**Hand-over after the customer visit: battery-powered hand pipette, 30 to 300 µL**

The customer supplies routine test laboratories. Their staff pipette all day by hand, and sore thumbs are the main complaint. They want a single-channel electronic pipette that draws and dispenses at a light touch. Liquid may enter only the disposable tip. Expected volume is 20,000 a year.

**Dosing**
- Any volume from 30 to 300 µL, adjustable in increments no coarser than 0.5 µL. The tip must empty completely.
- At 300 µL: systematic error within ±1 %, random error within 0.4 %.

**Tips**
- Universal 200/300 µL tips, picked up from a rack. Their socket fits a taper of 4.75 mm at the end, widening 0.07 mm per mm. They seat 7 mm deep, and their collar is 6.4 mm outside.
- Users push tips on with up to 40 N.
- Throwing a tip off may take at most 25 N of thumb force. A hard stab of 40 N must do no harm.

**In the hand**
- At most 260 mm long and 130 g.
- The grip at most 40 mm wide and 42 mm deep, not counting whatever finger and thumb rest on.
- Starting a draw: at most 6 N. Gloves are worn.
- The user must see the set volume and be able to change the operating mode.

**Duty**
- 500 doses a day, 230 days a year, for three years.
- At least 1,000 full doses on one charge, through the USB Micro-B leads that the laboratories already have.

**Cleaning**
- The outside is wiped with 70 % ethanol, and drips fall on it from above. It is never immersed.
- Everything that sample vapour reaches must come off without tools and stand the autoclave: 121 °C for 20 minutes.

**Cost**
- Factory cost at most 45 euros, or the customer stays with manual pipettes.

# The design

Heights below are measured from the end of the tip cone.

## What the brief comes down to

Three load cases matter: 40 N up the cone when a tip is fitted, 40 N down on the tip release, and the piston's own drag, repeated for 500 × 230 × 3 = 345,000 doses. Heat splits the product in two. The lower part must bear 121 °C; a lithium cell and a display cannot.

## Decisions

**1. A 5 mm piston.** Its area is 19.6 mm², so 15.5 mm of stroke displaces 304 µL, and a further 2.5 mm below home blows out 49 µL. With a 0.4 mm thread and 20 steps a turn, one step is 0.02 mm, or 0.39 µL. A 6 mm piston would give 0.57 µL a step and, without half-steps, miss the 0.5 µL limit. A 4 mm piston needs 24 mm of stroke and lengthens both cylinder and guide tube by about 10 mm, for a fineness that nobody asked for.

**2. A stepper whose rotor is the nut.** The 15 mm motor has a rotor tapped M2. The screw cannot turn, because its slider rides on two ribs, so it travels. Running torque of 2.3 N·mm gives 2.3 / (0.87 × 0.43) = 6.15, say 6.2 N, at a friction of 0.3. I estimate the seal's drag at 2 N. The thread locks itself, so holding a dose needs no current. A geared motor with its own position encoder would also work, but the 45 euro limit speaks for one bought motor and a rolled screw.

**3. A magnet holds the piston.** The piston must come off without tools. A return spring would allow that, but it needs some 3 N to beat the drag with a margin, and the motor would then push against 3 + 2 = 5 N of its 6.2 N. Instead a 6 × 4 mm magnet under the screw's head pushes the piston down and pulls it up. I estimate its hold at 5 to 7 N. The piston is therefore magnetic stainless 430, alike at both ends so that it cannot be refitted wrongly.

**4. The seal stands still.** A seal on the piston would need a true bore over the whole stroke, but the moulded cylinder widens from 5.5 to 5.9 mm for its core. With a fixed seal, the ground piston is the only long surface that must be accurate. A PTFE collar with a 4.97 mm lip runs on the piston. An O-ring closes the lip, squeezed 21 % between the 6 mm lip and the 8.37 mm bore. A spring loads the stack, and a screwed bush keeps it in the cone when the lower unit is off.

**5. Where the hot part ends.** Cone, seal stack and bush unscrew as one unit on an M14 × 1 thread; the ejector sleeve pulls off first. The cone is PPS with 40 % glass, the sleeve PP, bush and pressure sleeve PVDF, the O-ring EPDM.

**6. The cell lies behind the screw.** The screw with the sensor flag on its top reaches 164 mm at full draw. A 42 mm cell above it would end at 206 mm, pushing the controls up and the length to about 240 mm. That is allowed, but long and top-heavy. Depth is available, so the main board stands in front of the screw and the cell behind it. The housing is 34.4 mm wide and 37 mm deep. The frame's bed walls the cell off from the moving screw.

**7. Finding home.** A white flag on the screw's top passes a reflective sensor from home downward, so every blow-out checks the step count. Home is approached upward, which takes up the play of thread and ribs. Hard stops lie 1 mm beyond the working stroke at each end.

**8. Throwing the tip off.** A 3 mm rod runs down in front of the motor to a collar and the sleeve round the cone. Travel is 5.5 mm: 1 mm of gap, then 4.5 mm of push, which frees the taper by 4.5 × 0.07 = 0.3 mm. The spring gives 3.5 N at rest and 6.2 N at the end. With the thumb 20 mm in front of the rod, 40 N bends it to 40 × 20 / 2.65 = 300 MPa, so I ask for cold-drawn wire that yields at 500 MPa. At the upper clip's 2.3 mm groove, well below the upper guide, 28 % of the moment is left: 226 / 1.19 = 190 MPa.

**9. One knob for volume and trigger.** A bought encoder with a push switch does both, which saves a second switch and its opening. Two presses a dose make 690,000, against a rating of 1 million. A sprung wheel under the knob turns 25° either way and moves a magnet over one of two Hall switches to choose the mode.

**10. Drips from above.** Upstands of 2 mm under knob and wheel guard the bores, and the wheel drains between its pads. Beside boards and cell the housing seams overlap by 1.2 mm.

## Making, at 20,000 a year

- **Shells, fascia, frame, cap, hub, button, arm, collar:** injection moulded with side cores where needed; 1.4 mm shell walls, draft, cored bosses. PC-ABS for shells, fascia, cap and button, nylon for the hub, acetal for the collar, glass-filled nylon for frame, bracket and arm.
- **Knob, wheel, slider, flag:** plain two-plate moulds, cored from the hidden side.
- **Cone, sleeve, bracket:** moulded over long cores, so their bores are stepped and tapered. The cone's core unscrews, and its cavity is in one piece, so that no parting line crosses the tip's seat.
- **Window:** PC from a polished mould, bonded in.
- **Bush, pressure sleeve:** injection moulded; two slides form the bush's thread.
- **Piston, screw, rod:** cut and headed from wire, then ground, rolled or grooved. This wastes less metal than turning from bar.
- **Seal collar:** turned from PTFE rod, for a sharp thin lip.
- **Springs** are coiled; the **foam pad** is die-cut; the **boards** are reflowed.
- **Bought:** motor, encoder, display, 600 mAh protected cell, two magnets, O-ring, two E-clips, twelve tapping screws in two lengths.

## Assembly

1. Press slider and magnet on the screw and push them up into the bracket from below. Run on the motor, press on the flag, add the frame and screw together.
2. Fit the main board with its display, then ejector spring, rod with arm, clip, collar and second clip.
3. Fit head board, cell and pad; plug in and test.
4. Close the rear shell, then front shell with fascia and window; drive four screws from behind.
5. Snap on the button, then the cap with spring, hub and wheel. Press on the knob.
6. Stack the seal in the cone and screw in the bush. Hang the greased piston on its magnet, screw the lower unit on over it and push on the sleeve.
7. Home, leak-test and calibrate by weighing.

## Check against the brief

- **300 µL:** met, 304 µL displaced. Liquid hanging in the tip stretches the air (about 1 ml, by 0.5 kPa), so some 5 µL less is drawn; calibration can borrow from the 1 mm reserve (20 µL).
- **Increment:** met, 0.39 µL.
- **Errors; complete emptying:** to be tested.
- **Tip fit:** the cone's taper matches; sealing to be tested with the lower sleeve end. As drawn, the sleeve's end stands 1 mm above the seated tip, and its 5.8 mm bore is smaller than the 6.4 mm collar.
- **40 N on the cone:** to be tested. Four shell ribs bear on the bracket's plate at 40 / 8.8 = 4.5 MPa.
- **Tip release:** about 16 N estimated for a tip pushed on with 15 N; to be tested. Missed after a push of 40 N: the taper's share of 12 N grows to 12 × 40 / 15 = 32 N, and the spring adds 4 N. The sleeve's end must sit lower, so that it stops the tip before the taper grips that hard; the gap has to be found by test, and tips that seat deeper than usual may then leak.
- **40 N stab:** to be tested. Rod and arm calculate safe, the arm at 40 × 17 / 11 = 62 MPa against about 100 for moist glass-filled nylon; the button's own walls are not calculated, and must be before release.
- **Length; grip; mass:** met, 232 mm; 34.4 × 37.3 mm over the rim of the USB opening; 110 g calculated.
- **Trigger:** 4 to 5 N expected from the encoder; to be tested, like all controls, in gloves.
- **1,000 doses a charge:** to be tested. 1,800 steps at 600 a second take 3 s at 1.5 W, so 1,000 doses use 1.25 Wh of 2.2 Wh; the display takes 0.5 Wh in two 8-hour days.
- **USB Micro-B:** the 8.5 × 3.4 mm opening suits the socket; that the customer's plugs seat fully past its rim is still to be shown.
- **Seeing the volume, changing the mode:** met, by the backlit display and the sprung wheel.
- **Liquid only in the tip:** open. Air keeps liquid off the piston, but a 200 µL tip set to 300 µL overfills into the cone. The software must ask for the tip size and cap the volume.
- **Three years:** met for the switch, 690,000 of 1 million presses; not shown for seal and rotor thread, which are to be tested.
- **Removal without tools:** met; the sleeve pulls off, the lower unit unscrews in five turns, the piston leaves its magnet by hand. **Autoclave:** materials chosen for it; repeated cycles to be tested.
- **Wiping and drips:** to be tested.
- **45 euros:** not costed; that must be done before tools are ordered. The tapped rotor, the shared encoder and the headed wire parts serve it.

**Risks still open:** the housing is not sealed and the boards are not coated; if drips get in, coating is needed. The upper half must never be autoclaved. Someone will do it all the same, so the cell must be a type that, fully charged in the closed housing, neither bursts nor burns at 121 °C for 20 minutes, nor on the next charge. That has to be proved by test and may cost capacity. Steps lost during a draw show only at the next blow-out, so the display must then report a wrong dose. The magnet's hold and the seal's drag are both estimates, and the drive depends on the gap between them. Both must be measured, and a stronger magnet fitted if they come too close.

**Open points, not yet in the model that follows:**
- Heat-proof cell: no release without it.
- Lower sleeve end: no release until tips pushed on with 40 N come off at 25 N or less and the deepest-seating ones still seal, with a new sleeve and with one that has been autoclaved repeatedly.

design.py (build123d, millimetres) builds the pieces and their assembly, and ends with product, the parts list, where each made piece names the folder of its shop programs. Its other words: bodies: what moves as one, the first standing still; joins: how the copies of a body hold; joints: a tree, each at 0 in the pose drawn; after: joints that move first; holds_by: the pair that keeps a setting, or hand, or load; stops: copies that meet at the end of a range; couples: gears, screws, belts and cables; followers: pushed along until they touch; springs: their two ends; order: each copy with the way it comes from, and how far; show: about six seconds of the product at work; stands: false if it is held, hung or bolted down; comes_out: pulls right out; window: a spring in windows of both bodies; limbs: a latch, tab or flap that bends as part of its piece; yearly: how many are made in a year; spec: the ratings, loads, sizes and flows of such a product; harnesses: wires and cables with their ends, holds and runs, cut to length. Part 1 of 2:

FILE: design.py
"""Single-channel electronic pipette, 30 to 300 microlitres. It is drawn upright, tip cone down, with the display toward -Y."""

import functools
import math

from build123d import *


CUT, CLIP = Mode.SUBTRACT, Mode.INTERSECT
UP = (Align.CENTER, Align.CENTER, Align.MIN)
SIDES = (-1, 1)
DRAFT, PRESS = 0.6, 0.05

# Housing: height, half width, front depth, rear depth, fullness
BODY = [(87, 12.7, 15.3, 13, 1.1), (117, 13.9, 17.4, 14.6, 1.25), (146.5, 15.2, 19.2, 16, 1.4), (176, 16.5, 19.6, 17, 1.45), (206, 17.2, 19.6, 17.4, 1.45)]
BODY_LOW, BODY_TOP = BODY[0][0], BODY[-1][0]
FRONT, REAR = -1, 1
WALL, RIB, MOUTH_R = 1.4, 1, 11.3
LAP, LAP_T, LAP_INSET, LAP_PLAY, LAP_Z = 1.2, 0.95, 1.15, 0.06, 133  # beside boards and cell the seams are lapped
TABS = [(10.8, 104), (12.1, 135), (13.1, 158), (14, 178)]
SEAM = [(-2.5, 168), (-7, 154), (-11.5, 140), (-14, 132.5), (-17, 129), (-21, 128)]
TONGUE_W, TONGUE_Z, SEAM_LOW = 10, 125, 128.5
WINDOW_W, WINDOW_Z, WINDOW_T, LEDGE_T = 24, (144, 186.2), 1.1, 1.2
PEG_X, PEG_Y, PEG_Z, PEG_D, PEG_HOLE = 10.5, -12.4, 152, 1.2, 1.8  # on the window's back
HOOK_W, HOOK_TIP, HOOK_CORE = 14, 37.5, 193.8
HOOK_BACK = [(15, 196.8), (26, 194.6), (34, 190), (38, 184.8)]
HOOK_BELLY = [(35.8, 183.6), (32, 187.8), (25, 192), (19.5, 191.4), (15, 186.5)]
CAP_TOP, CAP_CEILING, CATCH_X, CATCH_Z, CATCH_Y, CATCH_W, BARB = 211, 209.5, 14.5, 198, 4.6, 3, 0.4

# Screws for plastics: pilot, clearance, boss and counterbore; places as (x, z, depth of the head's seat)
SCREW_D, PILOT_D, CLEAR_D, BOSS_D, SINK_D, SHORT, LONG = 2.2, 1.75, 2.5, 4.6, 4.6, 6.5, 13
LOW_SCREW, TOP_SCREW = (10, 109, 4.7), (12.3, 187.5, 3)

# Piston and cylinder, drawn at home
PISTON_D, DOSE, STROKE, BLOW_OUT, UNDER_HOME, FLOOR_Z, PISTON_L = 5, 15.5, 16.5, 2.5, 3.5, 45.5, 44.5
HOME_Z = FLOOR_Z + UNDER_HOME
SEAL_Z, SEAL_BORE, SPRING_BORE, CORD, LIP_D, LIP_BORE, SEAL_D, SEAL_FLANGE, PRESSER_H = 68, 8.35, 9.1, 1.5, 6, 4.97, 8.1, 0.8, 1.2
PRESSER_FLAT = SPRING_BORE / 2 - 0.6
CONE_TOP, CONE_FLOOR, BUSH_FLANGE, BUSH_SPIGOT, BUSH_PILOT = 77.5, 1.5, 2.7, 1.3, 2
THREAD_D, THREAD_PITCH, SOCKET_H, THREAD_TOP, NOSE, LEAD_IN = 14, 1, 8.7, 87.5, 1.4, 0.6
TIP_D, TIP_TAPER, TIP_L = 4.75, 0.07, 10  # tip cone 200

# Drive
TUBE_Z, PLATE_Z, PLATE_T, PLATE_R, PLATE_Y = CONE_TOP + BUSH_FLANGE, 117, 1.5, 12, 10.2
MOTOR_Z, MOTOR_D, MOTOR_H, EAR_X, EAR_T, MOTOR_PILOT = PLATE_Z + PLATE_T, 15, 12.5, 10, 0.8, 6
LEAD_D, LEAD_PITCH, LEAD_L, LEAD_HEAD, SLIDER_H = 2, 0.4, 49.5, 3, 3
COUPLING, CUP_R, CUP_LIP = (6, 4), 3.9, 1.2  # the magnet holds the piston with over 5 N; the greased seal drags with 2
SLIDER_Z = HOME_Z + PISTON_L + COUPLING[1]
FLAG, FLAG_HUB, FLAG_SEAT = (11, 1.4, 5.5), 3.7, 4.5
FLAG_Z = SLIDER_Z + LEAD_L - FLAG_SEAT  # at home the flag's lower edge stands before the main board's light sensor

# Ejector
EJECT, ROD_D, ROD_Y, ROD_Z, ROD_L = 5.5, 3, -10.5, 102, 98
CLIP_Z, COLLAR_CLIP_Z, CLIP_D, CLIP_OUT, CLIP_T = 137, 104.5, 2.3, 6, 0.6
CLIP_WINDOW = (COLLAR_CLIP_Z - 0.5, COLLAR_CLIP_Z + CLIP_T + 0.05)
SLEEVE = [(3.9, 9), (4.2, 21), (4.65, 36), (5.3, 50), (6.15, 61), (7.9, 68), (9.8, 75.3), (10.7, 82), (10.95, 87)]
SLEEVE_END, SLEEVE_TOP, SLEEVE_R, SLEEVE_WALL = 8, 100.5, 11.1, 1
LATCH_Z, LATCH_W, COLLAR_TOP, SPIGOT_R = 95.2, 4.4, 108, 9.45
BUTTON_W, BUTTON_Z, BUTTON_OUT, OVAL = 25.6, (189.7, 205.6), (21.7, 31.5), (14.2, 5.2, 193.8)
SOCKET_D, SOCKET_Z, BLADE_T, BLADE_Z, BLADE_H, BLADE_TIP = 5.4, 190.5, 2.4, 196, 5.4, -24.6
FINGER_X, FINGER_H, RIDGE_Y, RIDGE_W = 2.3, 2.4, -15.1, 0.9  # the button's snap

# Frame, boards and cell
WEB, RAIL_X, CORNER_R, ROOT_R, BOARD_T = 1.4, 10.9, 0.6, 0.5, 1
BOARD_Y, BOARD_Z, BOARD_HALF, BOARD_HOLES = -7.8, (139.2, 182), (11.2, 13.1), [(8.5, 142.5), (10.7, 172.5)]
DISPLAY, DISPLAY_Y, DISPLAY_Z, PIN_X, PIN_PITCH = (16.8, 36, 2.2), -12.5, 164, 7.2, 2
PIN_ROWS = (4, 3)  # unlike rows: the display goes into the board one way round only
CELL, CELL_Y, CELL_Z, FOAM, FOAM_SQUEEZE = (20, 8, 42), 3.1, 140, (14, 30, 3), 0.8
SHELF_Z, CROWN_Z, CHANNEL_W = CELL_Z - 1.5, CELL_Z + CELL[2] + 1.5, 12
POCKET, POCKET_H, POCKET_WALL, POCKET_GAP = (CELL[0] + 0.5, CELL[2] + 0.4), 7.5, 1.3, 7.8
HEAD_Z, HEAD_X, HEAD_REAR, USB_TAB, USB_Z, USB_PORT = 199, 11.5, 16.3, 9.2, 201.4, (8.5, 3.4)
ENCODER_Z = HEAD_Z + BOARD_T
ENCODER_PINS, ENCODER_TAB = [(-7.5, 2.5), (-7.5, 0), (-7.5, -2.5), (7, 2.5), (7, -2.5)], 5.6

# Controls
WHEEL_Z, WHEEL_H, WHEEL_D, WHEEL_PADS, WHEEL_DECK = 211.2, 12.1, 26.4, 8, 11.1
WHEEL_FLOOR, UPSTAND = 9.8, 2  # upstands under knob and wheel keep spills out of the bores
KNOB_Z, KNOB_H, KNOB_D, KNOB_FLUTES = 223.3, 8.7, 15.8, 6
SHAFT_D, SHAFT_TOP, CLICK = 6, 229.5, 0.5
HUB_Z, HUB_T, JOURNAL_D, HUB_D, KEY_Z, KEY_W, SWING, ARM_W, MAGNET_R, MAGNET_Z = 205, 1.2, 12, 9.4, 214.5, 1.6, 25, 5, 12, 202.4
MAGNET, STOP, HUB_SNAP_W = (3, 2), (5.5, 1.8), 3

# Centring spring: it is wound round the cap's boss, and its crossed legs pinch a post of the hub and a post of the cap
CENTRING_WIRE, CENTRING_R, CENTRING_PITCH, CENTRING_Z, CENTRING_PRELOAD = 0.8, 8.2, 0.85, 206.7, 55
LEG_ANGLE, LEG_BEND, LEG_L, HUB_POST, CAP_POST = 15, 1.2, 3.3, (9.3, 10.7), (11.1, 12.5)
CENTRING_WRAP = 2 * 360 + 2 * LEG_ANGLE
CENTRING_RISE = CENTRING_PITCH * CENTRING_WRAP / 360

# Coil springs: wire, outside, active coils, free length, fitted length
SEAL_SPRING_Z = SEAL_Z + CORD / 2 + SEAL_FLANGE + PRESSER_H
SPRINGS = {"Seal spring": (0.7, 8.7, 3, 8.6, CONE_TOP - BUSH_SPIGOT - SEAL_SPRING_Z), "Ejector spring": (0.5, 4.6, 16, 25.5, CLIP_Z - MOTOR_Z)}


def spin(*profile, mode=Mode.ADD):
    """Revolves an outline of (r, z) about Z."""
    return revolve(Face(Wire.make_polygon([(r, 0, z) for r, z in profile])), Axis.Z, mode=mode)


def across(y):
    """The sketch plane at that depth, with X across and Z up; its normal points to the front."""
    return Plane.XZ.offset(-y)


def pair(x, z):
    return Locations((-x, z), (x, z))


def arch(z, half, depth, full):
    """Half of the housing's outline; it leans in from the parting for draft."""
    return Edge.make_bezier((half, 0, z), (0.97 * half, full * depth, z), (0, (8 - 4 * full) / 3 * depth, z), (-0.97 * half, full * depth, z), (-half, 0, z))


def section(row, inset, *sides):
    z, half, front, rear, full = row
    edges = [arch(z, half - inset, side * ((front if side == FRONT else rear) - inset), full) for side in sides]
    return Wire(edges if len(sides) == 2 else [*edges, Edge.make_line((-half + inset, 0, z), (half - inset, 0, z))])


@functools.cache
def hull(side, inset=0):
    """The front or rear half of the housing as a solid, so far under its skin."""
    return Solid.make_loft([section(row, inset, side) for row in BODY])


def head_outline(z, inset):
    return Face(section((z, *BODY[-1][1:]), inset, FRONT, REAR))


@functools.cache
def fascia_zone(drop=0):
    """All that lies above the seam between fascia and front shell."""
    with BuildPart() as zone:
        with BuildSketch(Plane.YZ):
            with BuildLine():
                seam = Spline(*[(y, z - drop) for y, z in SEAM])
                Polyline(seam @ 1, (-60, SEAM[-1][1] - 5), (-60, 240), (40, 240), (40, SEAM[0][1] + 3 - drop), seam @ 0)
            make_face()
        extrude(amount=50, both=True)
        with Locations((0, -20, SEAM_LOW - drop)):
            Box(TONGUE_W + 2 * drop, 10, 10, align=UP)
    return zone.part


def side_lap(play=0):
    """The rear shell's lips along both side seams or, with play, their rebates in the front half"""
    with BuildPart() as lap:
        for y, draft in ((-LAP - 2 * play, 0), (6.9, 0.09)):
            with BuildSketch(across(y)):
                with BuildLine():
                    outer = Spline(*[(half - LAP_INSET + play + draft, z) for z, half, *_ in BODY])
                    inner = Spline(*[(half - LAP_INSET - LAP_T - 5 * play - draft, z) for z, half, *_ in BODY])
                    Line(outer @ 0, inner @ 0)
                    Line(outer @ 1, inner @ 1)
                make_face()
        loft()
        split(bisect_by=Plane.XY.offset(LAP_Z - 3 * play))
        mirror(about=Plane.YZ)
    return lap.part


def front_lap(play=0):
    """The room in which the front shell's lip runs up under the fascia, on both sides of the tongue"""
    with BuildPart() as lap:
        add(hull(FRONT, LAP_INSET - play))
        add(fascia_zone().translate((0, 0.3 - LAP - 2 * play, LAP + 2 * play)), mode=CUT)
        with Locations((0, -15, SEAM_LOW)):
            Box(TONGUE_W + 1 - 5 * play, 20, 20, mode=CUT)
    return lap.part


def window_prism(grow=0):
    low, top = WINDOW_Z[0] - grow, WINDOW_Z[1] + grow
    half = WINDOW_W / 2 + grow
    with BuildPart() as prism:
        with BuildSketch(across(-2)) as outline:
            with BuildLine():
                ThreePointArc((-half + 0.4, low + 1.4), (0, low), (half - 0.4, low + 1.4))
                Line((half - 0.4, low + 1.4), (half, top - 1.8))
                ThreePointArc((half, top - 1.8), (0, top), (-half, top - 1.8))
                Line((-half, top - 1.8), (-half + 0.4, low + 1.4))
            make_face()
            fillet(outline.vertices(), 5 + grow)
        extrude(amount=40)
    return prism.part


def half_shell(side):
    """A shell with its mouth for the sleeve, a cradle for the bracket's tube and two notched ribs for its plate."""
    with BuildPart() as ribs:
        with BuildSketch(across(side * 2.6)):
            with Locations((0, LOW_SCREW[1])):
                Rectangle(2 * PLATE_R + 4, RIB)
        extrude(amount=-side * 18, taper=-DRAFT)
        with BuildSketch(across(side * (PLATE_Y - 2.2))):
            with pair(5, PLATE_Z - 1):
                Rectangle(RIB, 14)
        extrude(amount=-side * 12, taper=-DRAFT)
        with Locations((0, 0, PLATE_Z - 0.1)):
            Box(2 * PLATE_R, 2 * PLATE_Y + 0.2, PLATE_T + 0.2, align=UP, mode=CUT)
        with BuildSketch(Plane.XY.offset(COLLAR_TOP)):
            Circle(THREAD_D / 2 + 0.3)
            Polygon((-4.4, 0), (-3.4, -15), (3.4, -15), (4.4, 0), align=None)
        extrude(amount=10, mode=CUT)
        add(hull(side, WALL / 2), mode=CLIP)
    with BuildPart() as shell:
        add(hull(side))
        fillet(shell.edges().group_by(Axis.Z)[0].sort_by(SortBy.LENGTH)[-1], 1)
        add(hull(side, WALL).split(Plane.XY.offset(BODY_LOW + WALL)), mode=CUT)
        with Locations((0, 0, BODY_LOW)):
            Cylinder(MOUTH_R, 2 * WALL + 1, mode=CUT)
        add(ribs)
    return shell.part


def screw_bosses(side, screw, y, d):
    """A pair of bosses from depth y out to the shell's wall."""
    with BuildPart() as bosses:
        with BuildSketch(across(y)):
            with pair(*screw[:2]):
                Circle(d / 2)
        extrude(amount=-side * 20, taper=-DRAFT)
        add(hull(side, WALL / 3), mode=CLIP)
    return bosses.part


def screw_holes(screw, y, d, depth):
    """A pair of cored holes from depth y, toward the front if depth is positive; they widen toward the rear."""
    with BuildPart() as holes:
        with BuildSketch(across(y)):
            with pair(*screw[:2]):
                Circle(d / 2)
        extrude(amount=depth, taper=math.copysign(DRAFT, depth))
    return holes.part


def cap_ledges(side):
    with BuildPart() as ledges:
        with BuildSketch(across(side * (LAP + 0.4))):
            with pair(CATCH_X + 1, CATCH_Z + 0.85):
                Rectangle(2, 1.2)
        extrude(amount=-side * 12, taper=-DRAFT)
        add(hull(side, WALL - 0.3), mode=CLIP)
    return ledges.part


def make_front_shell():
    with BuildPart() as lip:
        add(front_lap())
        add(fascia_zone().translate((0, LAP, -LAP)), mode=CLIP)
        add(hull(FRONT, LAP_INSET + RIB), mode=CUT)
    with BuildPart() as shell:
        add(half_shell(FRONT))
        add(fascia_zone(0.1), mode=CUT)
        add([lip.part, screw_bosses(FRONT, LOW_SCREW, 0, BOSS_D)])
        add([screw_holes(LOW_SCREW, 0, PILOT_D + 0.05, 9), side_lap(LAP_PLAY)], mode=CUT)
    return shell.part


def make_fascia():
    with BuildPart() as ledge:  # carries the window, and reaches under the front shell as a tongue
        with Locations((0, -20, WINDOW_Z[0] - 1.2)):
            Box(40, 19.4, WINDOW_Z[1] - WINDOW_Z[0] + 2.4, align=UP)
        add(hull(FRONT, WINDOW_T + LEDGE_T), mode=CUT)
        with Locations((0, -20, TONGUE_Z)):
            Box(TONGUE_W, 15, SEAM_LOW + 4 - TONGUE_Z, align=UP)
        add(hull(FRONT, WALL + LEDGE_T), mode=CUT)
        add(hull(FRONT, WALL / 2), mode=CLIP)
        add(hull(FRONT) - hull(FRONT, WALL + 0.05) - fascia_zone(), mode=CUT)
    with BuildPart() as guide:  # leads the rod; the arm stops 0.5 above it, on the foot of the slot
        with BuildSketch(across(ROD_Y + 1)):
            with Locations((0, SOCKET_Z - EJECT - 1.1)):
                Rectangle(8, 1.2)
        extrude(amount=12, taper=-DRAFT)
        add(hull(FRONT, WALL / 2), mode=CLIP)
        with BuildSketch(Plane.XY.offset(SOCKET_Z - 10)):
            with Locations((0, ROD_Y + 2)):
                SlotCenterToCenter(4, ROD_D + 0.3, rotation=90)
        extrude(amount=10, mode=CUT)
    with BuildPart() as fascia:
        add(hull(FRONT) - hull(FRONT, WALL))
        add(fascia_zone(), mode=CLIP)
        add([ledge.part, guide.part, cap_ledges(FRONT), screw_bosses(FRONT, TOP_SCREW, -WEB / 2, BOSS_D)])
        add(window_prism(0.1) - hull(FRONT, WINDOW_T), mode=CUT)
        add(front_lap(LAP_PLAY), mode=CUT)
        add(side_lap(LAP_PLAY), mode=CUT)
        with BuildSketch(across(ROD_Y - 1)):
            with Locations((0, DISPLAY_Z)):
                RectangleRounded(DISPLAY[0] + 0.8, DISPLAY[1] + 0.8, 0.6)
        extrude(amount=12, taper=-DRAFT, mode=CUT)
        with Locations(across(PEG_Y)), Locations((PEG_X, PEG_Z)):  # takes the window's peg
            Cylinder(PEG_HOLE / 2, 8, mode=CUT)
        with BuildSketch(across(ROD_Y - 5)):
            with Locations((0, BLADE_Z - EJECT)):
                Rectangle(2 * FINGER_X + 0.5, EJECT + BLADE_H + 0.5, align=(Align.CENTER, Align.MIN))
        extrude(amount=6, mode=CUT)
        add(screw_holes(TOP_SCREW, -WEB / 2, PILOT_D + 0.05, 11), mode=CUT)
    return fascia.part


def make_window():
    with BuildPart() as peg:  # it keys the window, and its end keeps the gate's scar clear of the fascia
        with BuildSketch(across(PEG_Y)):
            with Locations((PEG_X, PEG_Z)):
                Circle(PEG_D / 2)
        extrude(amount=5, taper=-2)
        add(hull(FRONT, WINDOW_T / 2), mode=CLIP)
    with BuildPart() as window:
        add(window_prism())
        add(hull(FRONT), mode=CLIP)
        add(hull(FRONT, WINDOW_T), mode=CUT)
        add(peg)
    return window.part


def make_rear_shell():
    with BuildPart() as hook:
        with BuildSketch(Plane.YZ):
            with BuildLine():
                back, belly = Spline(*HOOK_BACK), Spline(*HOOK_BELLY)
                Line(back @ 1, belly @ 0)
                Line(belly @ 1, back @ 0)
            make_face()
        extrude(amount=HOOK_W, both=True)
        with BuildSketch(Plane.XY.offset(180)) as plan:
            Polygon((HOOK_W / 2, 14), (HOOK_W / 2 - 1, HOOK_TIP), (1 - HOOK_W / 2, HOOK_TIP), (-HOOK_W / 2, 14), align=None)
            fillet(plan.vertices().group_by(Axis.Y)[-1], 4.5)
        extrude(amount=20, mode=CLIP)
        fillet([e for e in hook.edges() if e.length > 12 and abs(e.center().X) > HOOK_W / 4], 0.9)
        add(hull(REAR, WALL / 2), mode=CUT)
    with BuildPart() as pad_ribs:
        with BuildSketch(across(CELL_Y + CELL[1] + FOAM[2] - FOAM_SQUEEZE)):
            with Locations((0, CELL_Z + CELL[2] / 2)), GridLocations(5, 0, 3, 1):
                Rectangle(RIB, FOAM[1] + 2)
        extrude(amount=-8, taper=-DRAFT)
        add(hull(REAR, WALL / 2), mode=CLIP)
    with BuildPart() as tabs:  # they reach into the front half and line up the rims
        with BuildSketch(across(-LAP)):
            for x, z in TABS:
                with pair(x + 1, z):
                    Rectangle(2, RIB)
        extrude(amount=-12, taper=-DRAFT)
        add(hull(REAR, WALL / 2) + hull(FRONT, WALL + 0.06), mode=CLIP)
    with BuildPart() as forks:  # they take the head board's rear edge beside the socket
        with BuildSketch(across(HEAD_REAR - 3.9)):
            with pair(USB_TAB / 2 + 2.2, HEAD_Z + BOARD_T / 2):
                Rectangle(RIB, 5.5)
        extrude(amount=-6, taper=-DRAFT)
        add(hull(REAR, WALL / 2), mode=CLIP)
        with Locations((0, 0, HEAD_Z + BOARD_T / 2)):
            Box(20, 2 * (HEAD_REAR - 1.9), BOARD_T + 0.6, mode=CUT)
    with BuildPart() as bezel:
        with BuildSketch(across(HEAD_REAR + 1.4)):
            with Locations((0, USB_Z - 0.5)):
                RectangleRounded(USB_PORT[0] + 3.4, USB_PORT[1] + 3.2, 1.5)
        extrude(amount=2.5, taper=-5)
        add(hull(REAR, WALL / 3), mode=CUT)
    with BuildPart() as shell:
        add(half_shell(REAR))
        add([hook.part, pad_ribs.part, tabs.part, forks.part, bezel.part, cap_ledges(REAR)])
        add(side_lap())
        add([screw_bosses(REAR, LOW_SCREW, 0, BOSS_D), screw_bosses(REAR, LOW_SCREW, LOW_SCREW[2] - 1.3, SINK_D + 2), screw_bosses(REAR, TOP_SCREW, WEB / 2, SINK_D + 2)])
        for screw in (LOW_SCREW, TOP_SCREW):
            add([screw_holes(screw, 0, CLEAR_D, -6), screw_holes(screw, screw[2], SINK_D, -20)], mode=CUT)
        with BuildSketch(across(HEAD_REAR - 2)):
            with Locations((0, USB_Z)):
                RectangleRounded(*USB_PORT, 0.4)  # for a USB Micro-B socket
            with Locations((0, HOOK_CORE)):
                RectangleRounded(HOOK_W - 4, 1.8, 0.6)  # cores out the hook's root
        extrude(amount=-6.5, taper=DRAFT, mode=CUT)
        with Locations((0, HEAD_REAR - 0.7, HEAD_Z + BOARD_T / 2)):  # a blind recess for the board's tab
            Box(USB_TAB + 0.6, 2, BOARD_T + 0.9, mode=CUT)
    return shell.part


def spring_post(inner, outer):
    """The outline of a post that stands between the centring spring's legs."""
    with BuildSketch() as post:
        Circle(outer)
        Circle(inner, mode=CUT)
        with Locations(*[Rot(0, 0, -side * LEG_ANGLE) * Pos(side * (outer + LEG_BEND - CENTRING_WIRE / 2), 0) for side in SIDES]):
            Rectangle(2 * outer, 3 * outer, mode=CUT)
    return post.sketch


def make_cap():
    seat = CENTRING_Z + CENTRING_RISE + CENTRING_WIRE / 2 + 0.1
    with BuildPart() as cap:
        loft([head_outline(z, inset) for z, inset in ((BODY_TOP, 0), (CAP_TOP - 1.4, 0.1), (CAP_TOP - 0.7, 0.7), (CAP_TOP, 3.8))], ruled=True)
        loft([head_outline(z, inset) for z, inset in ((BODY_TOP, WALL + 1.1), (CAP_CEILING - 0.7, WALL + 1.2), (CAP_CEILING, 4.2))], ruled=True, mode=CUT)
        loft([head_outline(BODY_TOP - 1.2, WALL + 0.25), head_outline(BODY_TOP, WALL + 0.1)])
        loft([head_outline(BODY_TOP - 1.2, WALL + 1.05), head_outline(BODY_TOP, WALL + 1.1)], mode=CUT)
        with Locations((0, 0, BODY_TOP - 2)), GridLocations(2 * CATCH_X, 0, 2, 1):
            Box(8, 2 * (CATCH_Y + CATCH_W), 2, align=UP, mode=CUT)
        spin((0, HUB_Z + HUB_T + 0.1), (7.3, HUB_Z + HUB_T + 0.1), (7.4, seat), (8.7, seat), (8.7, CAP_CEILING), (0, CAP_CEILING))
        spin((0, CAP_TOP), (7.3, CAP_TOP), (7.2, CAP_TOP + UPSTAND), (0, CAP_TOP + UPSTAND))
        spin((0, HUB_Z), (JOURNAL_D / 2 + 0.25, HUB_Z), (JOURNAL_D / 2 + 0.16, CAP_TOP + UPSTAND), (0, CAP_TOP + UPSTAND), mode=CUT)
        with BuildSketch(Plane.XY.offset(HUB_Z + 0.5)):
            add(spring_post(*CAP_POST))
        extrude(amount=CAP_CEILING - HUB_Z - 0.3, taper=-DRAFT)
        with BuildSketch(Plane.XY.offset(HUB_Z - 0.3)):  # stops of the hub's arm
            with Locations(*[Rot(0, 0, side * SWING) * Pos(side * (ARM_W + STOP[0]) / 2, -9.6) for side in SIDES]):
                Rectangle(STOP[0] - 0.03, STOP[1])
        extrude(amount=CAP_CEILING - HUB_Z + 0.5, taper=-DRAFT)
        x = CATCH_X - 0.1
        with BuildSketch(across(CATCH_Y), across(-CATCH_Y)):  # snap arms
            Polygon((x - 0.9, CATCH_Z - 2), (x, CATCH_Z - 2), (CATCH_X + BARB, CATCH_Z - 0.4), (CATCH_X + BARB, CATCH_Z), (x, CATCH_Z), (x, BODY_TOP),
                    (x + 1, BODY_TOP), (x + 1, CAP_CEILING), (x - 1.1, CAP_CEILING), align=None)
            mirror(about=Plane.YZ)
        extrude(amount=CATCH_W / 2, both=True)
    return cap.part


def wheel_cone(relief, top):
    """The wheel's outside, over its pads or so much under them."""
    r = WHEEL_D / 2 - 0.2 - relief
    with BuildPart() as cone:
        with BuildSketch(Plane.XZ) as profile:
            Polygon((0, 0), (r, 0), (r - 1.65 * top / WHEEL_H, top), (0, top), align=None)
            fillet(profile.vertices().group_by(Axis.Y)[-1].sort_by(Axis.X)[-1], 2.6 - relief)
        revolve(axis=Axis.Z)
    return cone.part


def make_wheel():
    r, bore, top = WHEEL_D / 2, HUB_D / 2, WHEEL_DECK + UPSTAND
    with BuildPart() as pads:
        with BuildSketch(*[Plane.XZ.rotated((0, 0, 360 * k / WHEEL_PADS)).offset(KNOB_D / 2 + 0.7) for k in range(WHEEL_PADS)]):
            Polygon((-3.4, 0), (3.4, 0), (2.1, WHEEL_H + 1), (-2.1, WHEEL_H + 1), align=None)
        extrude(amount=5, taper=8)
        add(wheel_cone(0, WHEEL_H), mode=CLIP)
    with BuildPart() as wheel:
        add([wheel_cone(0.7, WHEEL_DECK), pads.part])
        spin((0, 0), (r, 0), (r - 0.1, 0.9), (0, 0.9))
        spin((0, WHEEL_DECK), (bore + 1.4, WHEEL_DECK), (bore + 1.35, top), (0, top))
        spin((0, WHEEL_FLOOR), (bore + BARB, WHEEL_FLOOR), (bore + BARB + 0.04, top), (0, top), mode=CUT)
        spin((bore + 1.2, 0), (r - 2.2, 0), (r - 3.4, WHEEL_DECK - 2.2), (r - 4.1, WHEEL_DECK - 1.4), (bore + 1.35, WHEEL_DECK - 1.4), mode=CUT)
        spin((0, 0), (bore + 0.05, 0), (bore - 0.07, WHEEL_FLOOR), (0, WHEEL_FLOOR), mode=CUT)
        with BuildSketch(Plane.XY.offset(KEY_Z - WHEEL_Z)):  # keys in the hub's slots
            with PolarLocations(bore - 0.2, 4, 45):
                Rectangle(1.2, KEY_W - 0.1)
        extrude(amount=WHEEL_Z + WHEEL_FLOOR - KEY_Z, taper=-DRAFT)
    return wheel.part


def make_hub():
    r, deck, catch = HUB_D / 2, HUB_Z + HUB_T, WHEEL_Z + WHEEL_FLOOR + 0.15
    with BuildPart() as barbs:
        spin((r - 0.5, catch), (r + BARB - 0.07, catch), (r + BARB - 0.07, catch + 0.4), (r - 0.25, catch + 1.6), (r - 0.5, catch + 1.6))
        Box(20, HUB_SNAP_W, 2 * KNOB_Z + 10, mode=CLIP)
    with BuildPart() as hub:
        with BuildSketch(Plane.XY.offset(HUB_Z)):
            Circle(CENTRING_R + 0.4)
            with Locations((0, -MAGNET_R / 2)):
                SlotCenterToCenter(MAGNET_R, ARM_W, rotation=90)
            add(spring_post(CENTRING_R, HUB_POST[1]))
        extrude(amount=HUB_T)
        with BuildSketch(Plane.XY.offset(deck)):
            add(spring_post(*HUB_POST))
        extrude(amount=CAP_CEILING - deck - 0.2, taper=DRAFT)
        chamfer(hub.edges().group_by(Axis.Z)[-1].sort_by(SortBy.LENGTH)[:2], 0.3)
        with Locations((0, -MAGNET_R, MAGNET_Z)):
            Cylinder(ARM_W / 2, HUB_Z - MAGNET_Z, align=UP)
            Cylinder(MAGNET[0] / 2 + 0.04, MAGNET[1], align=UP, mode=CUT)
        spin((0, deck), (JOURNAL_D / 2 + 0.06, deck), (JOURNAL_D / 2, WHEEL_Z), (r - 0.02, WHEEL_Z), (r - 0.15, catch + 1.6), (0, catch + 1.6))
        add(barbs)
        spin((0, HUB_Z), (r, HUB_Z), (r - 0.1, WHEEL_Z - 1.5), (r - 1.15, WHEEL_Z - 0.5), (r - 1.2, KEY_Z), (r - 1.1, catch + 1.6), (0, catch + 1.6), mode=CUT)
        with BuildSketch(Plane.XY.offset(KEY_Z)):  # the wheel's keys flank the two stiff prongs; the snap arms stand clear of them
            with PolarLocations(r - 0.5, 4, 45):
                Rectangle(3, KEY_W)
        extrude(amount=10, taper=-DRAFT, mode=CUT)
        with BuildSketch(Plane.XY.offset(KEY_Z)):
            with GridLocations(HUB_D - 1, HUB_SNAP_W + 1.6, 2, 2):
                Rectangle(3, 1.3)
        extrude(amount=10, taper=-DRAFT, mode=CUT)
    return hub.part


def leg_point(side, out):
    """A point on the centring spring's lower (+1) or upper (-1) leg, so far beyond its bend."""
    z = CENTRING_Z if side > 0 else CENTRING_Z + CENTRING_RISE
    return Vector(side * LEG_BEND, CENTRING_R + LEG_BEND + out, z).rotate(Axis.Z, -side * LEG_ANGLE)


def make_centring_spring():
    with BuildPart() as spring:
        with BuildLine() as path:
            coil = Edge.make_helix(CENTRING_PITCH, CENTRING_RISE, CENTRING_R, (0, 0, CENTRING_Z)).rotate(Axis.Z, 90 - LEG_ANGLE)
            add(coil)
            for side, end in ((1, 0), (-1, 1)):
                TangentArc(coil @ end, leg_point(side, 0), tangent=(coil % end) * -side)
                Line(leg_point(side, 0), leg_point(side, LEG_L))
        with BuildSketch(Plane(path.wire() @ 0, z_dir=path.wire() % 0)):
            Circle(CENTRING_WIRE / 2)
        sweep(path=path.wire())
    return spring.part


def make_knob():
    r, socket, seat = KNOB_D / 2, SHAFT_TOP - KNOB_Z, SHAFT_D / 2 - 0.045
    with BuildPart() as knob:
        spin((0, 0), (r, 0), (r - 1.3, KNOB_H), (0, KNOB_H))
        fillet(knob.edges().sort_by(Axis.Z)[-1], 1.8)
        with PolarLocations(r, KNOB_FLUTES, 90), Locations(Location((0, 0, KNOB_H / 2 + 1), (0, -14, 0))):
            Cylinder(0.9, KNOB_H + 2, mode=CUT)
        spin((0, 0), (r - 1.1, 0), (r - 2.35, socket + 0.7), (0, socket + 0.7), mode=CUT)
        spin((0, socket - 5.5), (4.2, socket - 5.5), (4.3, socket + 0.7), (0, socket + 0.7))
        spin((0, socket - 5.5), (seat + 0.25, socket - 5.5), (seat, socket - 4.5), (seat, socket), (0, socket), mode=CUT)  # for a 6 mm knurled shaft
    return knob.part


def button_bulge(inset):
    """The thumb ledge, which stands further out toward its top, so far under its skin."""
    with BuildPart() as bulge:
        for z, out in zip((BUTTON_Z[0] - 1, BUTTON_Z[1] + 1), BUTTON_OUT):
            with BuildSketch(Plane.XY.offset(z)):
                Ellipse(17 - inset, out - inset)
        loft()
    return bulge.part


def button_prism(inset):
    half, low, top = BUTTON_W / 2 + 0.2 - inset, BUTTON_Z[0] - 0.2 + inset, BUTTON_Z[1] + 0.2 - inset
    with BuildPart() as prism:
        with BuildSketch(across(-12)) as outline:
            with BuildLine():
                ThreePointArc((1.2 - half, low + 3), (0, low), (half - 1.2, low + 3))
                Polyline((half - 1.2, low + 3), (half, top), (-half, top), (1.2 - half, low + 3))
            make_face()
            fillet(outline.vertices().group_by(Axis.Y)[0], 7 - inset)
        extrude(amount=20, taper=1)
    return prism.part


def button_pocket(wall):
    with BuildPart() as pocket:
        add(button_prism(wall))
        add(button_bulge(wall + 0.5), mode=CLIP)
        spin((12, BUTTON_Z[1] - 1 - wall), (32, BUTTON_Z[1] - 5.5 - wall), (32, 210), (12, 210), mode=CUT)
    return pocket.part


def blade_grooves(shrink=0):
    """A groove in each side of the blade, in which the button's barbs run up to the ridge that they snap over."""
    with BuildPart() as grooves:
        with Locations((0, ROD_Y - SOCKET_D / 2 - 0.1, BLADE_Z + BLADE_H / 2)), pair(BLADE_T / 2, 0):
            Box(2 * (BARB + 0.1 - shrink), 20, FINGER_H + 0.3 - 2 * shrink, align=(Align.CENTER, Align.MAX, Align.CENTER))
        with Locations((0, RIDGE_Y - RIDGE_W / 2, BLADE_Z)):
            Box(2 * BLADE_T, RIDGE_W, BLADE_H, align=UP, mode=CUT)
    return grooves.part


def tang(grow):
    """The end of the arm's blade, which lies under the thumb inside the button."""
    with BuildPart() as end:
        with BuildSketch(across(-BODY[-1][2])):
            with Locations((0, BLADE_Z + BLADE_H / 2)):
                Rectangle(BLADE_T + 2 * grow, BLADE_H + 2 * grow)
        extrude(amount=10, taper=DRAFT)
        split(bisect_by=Plane((0, BLADE_TIP - grow, BLADE_Z + BLADE_H / 2), z_dir=(0, 2, 1)))
    return end.part


def make_arm():
    with BuildPart() as arm:
        with Locations((0, ROD_Y, SOCKET_Z)):
            Cylinder(SOCKET_D / 2, BLADE_Z + BLADE_H - SOCKET_Z, align=UP)
        with BuildSketch(across(ROD_Y)):
            with Locations((0, BLADE_Z + BLADE_H / 2)):
                Rectangle(BLADE_T, BLADE_H)
        extrude(amount=BODY[-1][2] + ROD_Y)
        add(tang(0))
        add(blade_grooves(), mode=CUT)
        with Locations((0, ROD_Y, ROD_Z)):
            Cylinder(ROD_D / 2 - 0.01, ROD_L, align=UP, mode=CUT)  # the rod's knurl bites into it
    return arm.part


def make_button():
    top, side, back = BUTTON_Z[1], BLADE_T / 2 + 0.05, -BODY[-1][2]
    with BuildPart() as boss:  # takes the tang
        with BuildSketch(across(back - 0.4)):
            with Locations((0, BLADE_Z - 1.1)):
                Rectangle(BLADE_T + 2.4, BLADE_H + 2.6, align=(Align.CENTER, Align.MIN))
        extrude(amount=10, taper=-DRAFT)
        add(button_pocket(1), mode=CLIP)
    with BuildPart() as oval:
        for y, flare in ((-21, 0), (-29, 3.7)):
            with BuildSketch(across(y)):
                with Locations((0, OVAL[2])):
                    Ellipse(OVAL[0] / 2 + flare / 2, OVAL[1] / 2 + flare)
        loft()
        add(button_bulge(0.7), mode=CUT)
    with BuildPart() as button:
        add(button_prism(0))
        add(button_bulge(0), mode=CLIP)
        spin((17, top + 0.9), (32, top - 5.6), (32, top + 3), (17, top + 3), mode=CUT)
        with Locations(Location((0, -22, top + 33.4), (94, 0, 0))):
            Cylinder(35, 20, mode=CUT)
        extrude(head_outline(BUTTON_Z[0] - 2, -0.25), 25, dir=(0, 0, 1), mode=CUT)
        add([oval.part, button_pocket(1.5)], mode=CUT)
        add(boss)
        add(tang(0.05) - blade_grooves(0.05), mode=CUT)
        crest = BLADE_T / 2 - BARB
        with BuildSketch(Plane.XY.offset(BLADE_Z + BLADE_H / 2)):  # snap fingers; a firm pull frees the button, and with it the fascia
            Polygon((crest, back - 1), (FINGER_X, back - 1), (FINGER_X, RIDGE_Y + 1.8), (side + 0.1, RIDGE_Y + 1.8), (crest, RIDGE_Y + 0.7), (crest, RIDGE_Y + 0.3), (side, RIDGE_Y),
                    (side, back + 0.5), (crest, back), align=None)
            mirror(about=Plane.YZ)
        extrude(amount=FINGER_H / 2, both=True)
    return button.part


def make_sleeve():
    r, wall, band = SLEEVE[0][0], SLEEVE_WALL, SPIGOT_R + 0.1
    with BuildPart() as sleeve:
        with BuildSketch(Plane.XZ):
            with BuildLine():
                outside, inside = Spline(*SLEEVE), Spline(*[(x - wall, z) for x, z in SLEEVE])
                Polyline(outside @ 1, (SLEEVE_R, SLEEVE_TOP - LEAD_IN), (SLEEVE_R - 0.35, SLEEVE_TOP), (band + 0.5, SLEEVE_TOP), (band + 0.08, SLEEVE_TOP - 1),
                         (band, LATCH_Z - 0.2), (band + BARB + 0.09, LATCH_Z - 0.7), inside @ 1)  # the barbs catch under this band at any angle
                Polyline(inside @ 0, (r - wall - 0.02, SLEEVE_END), (r - 0.6, SLEEVE_END))
                RadiusArc((r - 0.6, SLEEVE_END), outside @ 0, -1.2)
            make_face()
        revolve(axis=Axis.Z)
    return sleeve.part


def make_collar():
    r, low, deck = SPIGOT_R, LATCH_Z - 3, SLEEVE_TOP + 1.5
    with BuildPart() as barbs:
        spin((r - 0.5, low), (r - 0.1, low), (r + BARB + 0.1, LATCH_Z - 1), (r + BARB + 0.1, LATCH_Z - 0.7), (r - 0.15, LATCH_Z), (r - 0.5, LATCH_Z))
        Box(30, LATCH_W - 0.4, 2 * SLEEVE_TOP, mode=CLIP)
    with BuildPart() as collar:
        spin((r - 0.9, low), (r - 0.1, low), (r, SLEEVE_TOP), (r - 1.3, SLEEVE_TOP))
        with BuildSketch(Plane.XY.offset(SLEEVE_TOP)):
            with GridLocations(0, LATCH_W + 1.2, 1, 2):
                Rectangle(30, 1.2)
        extrude(amount=-10, taper=-DRAFT, mode=CUT)
        add(barbs)
        spin((THREAD_D / 2 + 0.55, SLEEVE_TOP), (SLEEVE_R - 0.1, SLEEVE_TOP), (SLEEVE_R - 0.1, deck), (THREAD_D / 2 + 0.55, deck))
        with Locations((0, ROD_Y, SLEEVE_TOP)):
            Cone(2.7, 2.6, COLLAR_TOP - SLEEVE_TOP, align=UP)
        with BuildSketch(Plane.XY.offset(SLEEVE_TOP)):  # cheeks bridge the window of the rod's clip
            with Locations((0, ROD_Y + 0.5)):
                Rectangle(CLIP_OUT + 3.2, 1.6)
        extrude(amount=COLLAR_TOP - SLEEVE_TOP - 0.5, taper=DRAFT)
        with Locations((0, ROD_Y, CLIP_WINDOW[0])):
            Box(CLIP_OUT + 0.4, CLIP_OUT, CLIP_WINDOW[1] - CLIP_WINDOW[0], align=UP, mode=CUT)
        with Locations((0, ROD_Y, ROD_Z)):
            Cylinder(ROD_D / 2 + 0.04, 10, align=UP, mode=CUT)
    return collar.part


def make_rod():  # of cold-drawn wire that yields at 500 MPa or more
    with BuildPart() as rod:
        Cylinder(ROD_D / 2, ROD_L, align=UP)
        chamfer(rod.edges().filter_by(GeomType.CIRCLE), 0.3)
        for z in (COLLAR_CLIP_Z - ROD_Z, CLIP_Z - ROD_Z):
            spin((CLIP_D / 2, z - 0.05), (ROD_D, z - 0.05), (ROD_D, z + CLIP_T), (CLIP_D / 2, z + CLIP_T), mode=CUT)
    return rod.part


def make_cone():
    r, cup, rim = TIP_D / 2, CONE_TOP - CONE_FLOOR, CONE_TOP + SOCKET_H
    with BuildPart() as cone:
        spin((0, 0), (r, 0), (r + TIP_TAPER * TIP_L / 2, TIP_L), (2.95, 28), (3.7, FLOOR_Z - 1), (4.15, 58), (5.35, SEAL_Z - 2), (5.75, SEAL_Z + 2), (5.9, cup - 1), (6.8, cup),
             (8.2, cup), (8.3, rim), (0, rim))
        fillet(cone.edges().sort_by(Axis.Z)[0], 1.7)
        with Locations((0, 0, cup)), PolarLocations(7.9, 12):  # finger ribs
            Cone(0.55, 0.7, rim - cup, align=UP)
        spin((0, 0), (0.7, 0), (0.6, 8), (1.5, 9), (1.9, FLOOR_Z), (PISTON_D / 2 + 0.25, FLOOR_Z), (PISTON_D / 2 + 0.46, SEAL_Z - 1.7),
             (SEAL_BORE / 2, SEAL_Z - 0.6), (SEAL_BORE / 2 + 0.02, SEAL_Z + 0.8), (SPRING_BORE / 2, SEAL_Z + 1.4), (SPRING_BORE / 2 + 0.1, CONE_TOP - 0.4), (SPRING_BORE / 2 + 0.4, CONE_TOP),
             (THREAD_D / 2, CONE_TOP), (THREAD_D / 2, rim - LEAD_IN), (THREAD_D / 2 + 0.35, rim), (0, rim), mode=CUT)
    return cone.part


def make_bush():  # screwed down the cone's socket, it shuts in the seal and its spring
    r, bore, crest, top = SPRING_BORE / 2 + 0.02, PISTON_D / 2 + 0.1, THREAD_D / 2, BUSH_FLANGE + BUSH_PILOT
    with BuildPart() as bush:
        spin((bore, -BUSH_SPIGOT), (r - 0.2, -BUSH_SPIGOT), (r, 0.3 - BUSH_SPIGOT), (r, 0), (crest - 0.3, 0), (crest, 0.2), (crest, BUSH_FLANGE), (5.35, BUSH_FLANGE),
             (5.35, top - 0.5), (5.1, top), (4.3, top), (3.9, BUSH_FLANGE - 0.5), (bore + 0.03, 0.9))
        with Locations((0, 0, BUSH_FLANGE + 0.3)):  # screwdriver slot
            Box(THREAD_D, 1.6, BUSH_PILOT, align=UP, mode=CUT)
    return bush.part


def make_seal_collar():
    r = LIP_BORE / 2
    with BuildPart() as collar:
        spin((r, -CORD), (LIP_D / 2, -CORD), (LIP_D / 2, 0), (SEAL_D / 2, 0), (SEAL_D / 2, SEAL_FLANGE), (r + SEAL_FLANGE - 0.1, SEAL_FLANGE), (r, 0.1))
    return collar.part


def make_pressure_sleeve():
    bore, neck = PISTON_D / 2 + 0.12, PRESSER_H + SPRINGS["Seal spring"][-1] - 0.4  # the neck keeps the spring off the piston
    with BuildPart() as sleeve:
        spin((bore + 0.08, 0), (SPRING_BORE / 2 - 0.2, 0), (SPRING_BORE / 2 - 0.2, PRESSER_H), (3.56, PRESSER_H), (3.5, neck), (bore, neck))
        split(bisect_by=across(PRESSER_FLAT))  # a flat keeps the gate's scar off the cone's bore
    return sleeve.part


def piston_outline(stock=0):
    """A pin with a lead-in and a flat at each end: either end takes the seal or the magnet."""
    r, low, top = PISTON_D / 2 + stock, -stock, PISTON_L + stock
    return [(0, low), (r - 0.3, low), (r, 0.8), (r, PISTON_L - 0.8), (r - 0.3, top), (0, top)]


def make_piston():
    with BuildPart() as piston:
        spin(*piston_outline())
    return piston.part


def make_lead_screw():
    r, head = LEAD_D / 2, LEAD_HEAD / 2
    with BuildPart() as screw:
        spin((0, 0), (head - 0.2, 0), (head, 0.2), (head, SLIDER_H - 1.2), (head - 0.2, SLIDER_H - 1), (r, SLIDER_H - 1), (r, LEAD_L - 0.3), (r - 0.3, LEAD_L), (0, LEAD_L))
    return screw.part


def make_slider():  # its cup holds the magnet against the screw's head, behind a bead
    head, seat, face, mouth = (LEAD_HEAD - PRESS) / 2, COUPLING[0] / 2 - 0.045, -COUPLING[1], -COUPLING[1] - CUP_LIP
    with BuildPart() as slider:
        spin((head, 0), (seat, 0), (seat, face + 0.1), (seat - 0.1, face), (seat - 0.1, face - 0.4), (seat + 0.25, mouth), (CUP_R - 0.06, mouth), (CUP_R, 0),
             (4.95, 0), (4.9, SLIDER_H), (LEAD_D / 2 + 0.15, SLIDER_H), (LEAD_D / 2 + 0.15, SLIDER_H - 1), (head, SLIDER_H - 1))
        with BuildSketch():
            with pair(CUP_R + 1.55, 0):
                Rectangle(3, 1.9)
        extrude(amount=SLIDER_H, taper=-DRAFT, mode=CUT)
        split(bisect_by=Plane((0, CUP_R + 0.5, 0), z_dir=(0, -60, -1)))  # a flat keeps the gate's scar off the tube
    return slider.part


def make_flag():
    with BuildPart() as flag:
        with BuildSketch():
            Rectangle(*FLAG[:2])
        extrude(amount=FLAG[2], taper=DRAFT)
        Cone(FLAG_HUB / 2, FLAG_HUB / 2 - 0.06, FLAG[2], align=UP)
        spin((0, 0), (LEAD_D / 2 + 0.1, 0), (LEAD_D / 2 - 0.045, 0.3), (LEAD_D / 2 - 0.045, FLAG_SEAT), (0, FLAG_SEAT), mode=CUT)  # the thread's crests bite into it
    return flag.part


def make_bracket():
    r, ribs_z = THREAD_D / 2, SLIDER_Z - UNDER_HOME
    with BuildPart() as bracket:
        spin((0, TUBE_Z), (r - LEAD_IN, TUBE_Z), (r - LEAD_IN, TUBE_Z + NOSE - LEAD_IN), (r, TUBE_Z + NOSE), (r, THREAD_TOP), (r + 0.3, PLATE_Z), (0, PLATE_Z))
        with BuildSketch(Plane.XY.offset(PLATE_Z)):
            Circle(PLATE_R + 0.2)
            Rectangle(2 * PLATE_R + 2, 2 * PLATE_Y, mode=CLIP)
            with Locations((0, ROD_Y)):
                Circle(3.2)
        extrude(amount=PLATE_T)
        with BuildSketch(Plane.XY.offset(COLLAR_TOP)):
            with Locations((0, ROD_Y)):
                Circle(2.7)
            with Locations((0, -r - 0.5)):
                Rectangle(1.6, 2)
        extrude(amount=PLATE_Z - COLLAR_TOP, taper=-DRAFT)
        spin((0, TUBE_Z), (5.45, TUBE_Z), (5.1, PLATE_Z), (MOTOR_PILOT / 2 + 0.03, PLATE_Z), (MOTOR_PILOT / 2 + 0.03, MOTOR_Z), (0, MOTOR_Z), mode=CUT)
        with BuildSketch(Plane.XY.offset(ribs_z)):
            with pair(CUP_R + 1.4, 0):
                Rectangle(2, 1.3)
        extrude(amount=PLATE_Z - ribs_z, taper=-DRAFT)
        with Locations((0, ROD_Y, COLLAR_TOP)):
            Cone(ROD_D / 2 + 0.26, ROD_D / 2 + 0.12, MOTOR_Z - COLLAR_TOP, align=UP, mode=CUT)
        with Locations((0, 0, PLATE_Z)), pair(EAR_X, 0):
            Cylinder(CLEAR_D / 2, PLATE_T, align=UP, mode=CUT)
    return bracket.part


def make_frame():
    foot, shelf, crown = MOTOR_Z + EAR_T, SHELF_Z, CROWN_Z
    middle = (shelf + crown) / 2
    back = Plane((0, 0, middle), x_dir=(-1, 0, 0), z_dir=(0, 1, 0))
    with BuildPart() as room:  # for the cell; one corner is open for its leads
        with BuildSketch(back.offset(WEB / 2)):
            RectangleRounded(*POCKET, CORNER_R)
            Rectangle(POCKET[0] / 2, POCKET[1], align=(Align.MAX, Align.MIN))
            Rectangle(POCKET_GAP, 2 * POCKET[1])
        extrude(amount=POCKET_H, taper=-DRAFT)
        fillet(room.edges().group_by(Axis.Y)[0], ROOT_R)
    with BuildPart() as pocket:
        with BuildSketch(back) as outline:
            Rectangle(*(size + 2 * POCKET_WALL for size in POCKET))
            fillet([v for v in outline.vertices() if v.X > 0 or v.Y < 0], CORNER_R + POCKET_WALL)
        extrude(amount=POCKET_H, taper=DRAFT)
        add(room, mode=CUT)
    with BuildPart() as bed:  # the cell lies on it, walled off from the channel of screw and flag
        with BuildSketch(back):
            Rectangle(CHANNEL_W + 2.2, crown - shelf)
        extrude(amount=CELL_Y, taper=DRAFT)
        fillet(bed.edges().group_by(Axis.Y)[-1].sort_by(Axis.Z)[1:], CORNER_R + RIB)
    with BuildPart() as channel:
        with BuildSketch(across(CELL_Y - RIB)):
            with Locations((0, middle - 1.2)):
                Rectangle(CHANNEL_W, crown - shelf)
        extrude(amount=CELL_Y, taper=-DRAFT)
        fillet(channel.edges().sort_by(Axis.Y)[4:], CORNER_R)
    with BuildPart() as frame:
        with BuildSketch(across(0)):
            Polygon((0, shelf), (8.2, shelf), (8.2, foot + 2), (11.8, foot + 2), (11.8, crown - 2), (14.5, crown + 1.5), (14.6, HEAD_Z - 8), (13, HEAD_Z - 5), (9.4, HEAD_Z - 5),
                    (9.4, crown), (0, crown), align=None)
            mirror(about=Plane.YZ)
        extrude(amount=WEB / 2, both=True)
        add(bed)
        fillet(frame.edges(Select.NEW).group_by(SortBy.LENGTH)[-1], CORNER_R)
        with BuildSketch(across(0)):  # rails
            with pair(RAIL_X, (foot + 8 + crown) / 2):
                Rectangle(1.2, crown - foot - 8)
        extrude(amount=2.2, both=True, taper=DRAFT)
        fillet([e for e in frame.edges(Select.NEW) if e.length > CELL[2] and abs(e.center().X) < RAIL_X], ROOT_R)
        add(pocket)
        add(channel, mode=CUT)
        for x, z in BOARD_HOLES:
            with BuildSketch(across(0)):
                with pair(x, z):
                    Circle(BOSS_D / 2)
            extrude(amount=-BOARD_Y - BOARD_T, taper=DRAFT)
            with Locations(across(BOARD_Y + BOARD_T + SHORT - 0.4)), pair(x, z):
                Cone(PILOT_D / 2 - 0.03, PILOT_D / 2 + 0.03, SHORT - 0.4, align=UP, mode=CUT)
        with Locations((0, 0, foot)), pair(EAR_X, 0):
            Cylinder(BOSS_D / 2, LONG, align=UP)
            Cone(PILOT_D / 2 + 0.04, PILOT_D / 2 - 0.04, LONG - 1.5, align=UP, mode=CUT)
        with Locations((0, 0, HEAD_Z - SHORT - 1)), pair(HEAD_X, 0):
            Cylinder(BOSS_D / 2, SHORT + 1, align=UP)
        with Locations((0, 0, HEAD_Z - SHORT + 0.2)), pair(HEAD_X, 0):
            Cone(PILOT_D / 2 - 0.03, PILOT_D / 2 + 0.03, SHORT - 0.2, align=UP, mode=CUT)
        with Locations(across(WEB)), pair(*TOP_SCREW[:2]):
            Hole(CLEAR_D / 2 + 0.15, 2 * WEB)
    return frame.part


def display_pins():
    return [(side * PIN_X, (k - 1.5) * PIN_PITCH) for side, count in zip(SIDES, PIN_ROWS) for k in range(count)]


def make_main_board():  # its origin lies behind the display's middle
    low, top = (z - DISPLAY_Z for z in BOARD_Z)
    waist = BOARD_HOLES[1][1] - DISPLAY_Z
    with BuildPart() as board:
        with BuildSketch():
            Polygon((BOARD_HALF[0], low), (BOARD_HALF[1], waist), (BOARD_HALF[1], top), (-BOARD_HALF[1], top), (-BOARD_HALF[1], waist), (-BOARD_HALF[0], low), align=None)
            for x, z in BOARD_HOLES:
                with pair(x, z - DISPLAY_Z):
                    Circle(CLEAR_D / 2, mode=CUT)
            with Locations(*display_pins()):
                Circle(0.4, mode=CUT)
        extrude(amount=BOARD_T)
    return board.part

def make_head_board():
    notch = SOCKET_D / 2 + 0.4
    with BuildPart() as board:
        with BuildSketch() as outline:
            Polygon((0, ROD_Y + notch), (notch, ROD_Y + notch), (notch, -13.5), (9, -13.5), (12.3, -7.5), (12.3, -2.6), (14, -2), (14, 2), (12.3, 2.6), (12.3, 8), (10, 12.5),
                    (USB_TAB / 2, HEAD_REAR - 1.6), (USB_TAB / 2, HEAD_REAR), (0, HEAD_REAR), align=None)
            mirror(about=Plane.YZ)
            fillet([v for v in outline.vertices() if abs(v.X) > 1], 0.6)
            with pair(HEAD_X, 0):
                Circle(CLEAR_D / 2, mode=CUT)
            with Locations(*ENCODER_PINS):
                Circle(0.5, mode=CUT)
            with GridLocations(0, 2 * ENCODER_TAB, 1, 2):
                SlotOverall(2.8, 1.5, mode=CUT)
        extrude(amount=BOARD_T)
    return board.part


def make_foam_pad():
    with BuildPart() as pad:
        with BuildSketch():
            RectangleRounded(FOAM[0], FOAM[1], 2)
        extrude(amount=FOAM[2])
    return pad.part


def make_spring(name):
    wire, outer, _, _, fitted = SPRINGS[name]
    with BuildPart() as spring:
        Cylinder(outer / 2, fitted, align=UP)
        Hole(outer / 2 - wire)
    return spring.part


# Bought parts

def make_motor():
    with BuildPart() as motor:
        with BuildSketch():
            SlotCenterToCenter(2 * EAR_X, 4.4)
            Ellipse(EAR_X, MOTOR_D / 2 - 0.5)
            with pair(EAR_X, 0):
                Circle(CLEAR_D / 2, mode=CUT)
        extrude(amount=EAR_T)
        spin((0, -PLATE_T), (MOTOR_PILOT / 2, -PLATE_T), (MOTOR_PILOT / 2, 0), (MOTOR_D / 2, 0), (MOTOR_D / 2, MOTOR_H), (0, MOTOR_H))
        with Locations((0, MOTOR_D / 2 + 0.5, MOTOR_H / 2)):
            Box(6, 3, 4)
        spin((0, -PLATE_T), (2.3, -PLATE_T), (2.3, 1.95), (4.2, 1.95), (4.2, MOTOR_H - 1.95), (2.3, MOTOR_H - 1.95), (2.3, MOTOR_H), (0, MOTOR_H), mode=CUT)
    return motor.part


def make_rotor():
    with BuildPart() as rotor:
        spin((LEAD_D / 2, 0), (2.27, 0), (2.27, 2), (4, 2), (4, MOTOR_H - 2), (2.27, MOTOR_H - 2), (2.27, MOTOR_H), (LEAD_D / 2, MOTOR_H))
    return rotor.part


def make_encoder():
    with BuildPart() as encoder:
        Box(12, 11.7, 4.5, align=UP)
        Cylinder(3.5, 9.5, align=UP)
        with Locations((0, 0, 0.5)):
            for x, y in ENCODER_PINS:
                with Locations((x / 2, y)):
                    Box(abs(x) + 0.3, 0.8, 0.3)
                with Locations((x, y, -1.7)):
                    Box(0.3, 0.8, 3.4)
            with GridLocations(0, 2 * ENCODER_TAB, 1, 2), Locations((0, 0, -1.7)):
                Box(2, 0.4, 3.4)
        spin((0, 1.5), (4.1, 1.5), (4.1, 3), (SHAFT_D / 2 + 0.03, 3), (SHAFT_D / 2 + 0.03, 10), (0, 10), mode=CUT)
    return encoder.part


def make_encoder_shaft():
    top = SHAFT_TOP - ENCODER_Z
    with BuildPart() as shaft:
        spin((0, 1.5 + CLICK), (4, 1.5 + CLICK), (4, 3), (SHAFT_D / 2, 3), (SHAFT_D / 2, top - 0.4), (SHAFT_D / 2 - 0.4, top), (0, top))
    return shaft.part


def make_display():
    rise = BOARD_Y - DISPLAY_Y
    with BuildPart() as display:
        with Locations((0, 0, rise)):
            Box(*DISPLAY, align=UP)
        with pair(PIN_X, 0):
            Box(DISPLAY[0] - 2 * PIN_X, 14, rise, align=UP)
        with Locations(*[(-x, y) for x, y in display_pins()]):  # it stands on the board's back
            Cylinder(0.3, 2 * BOARD_T + 2)
    return display.part


def make_cell():
    with BuildPart() as cell:
        Box(*CELL, align=UP)
        fillet(cell.edges().filter_by(Axis.Z), 1.5)
    return cell.part
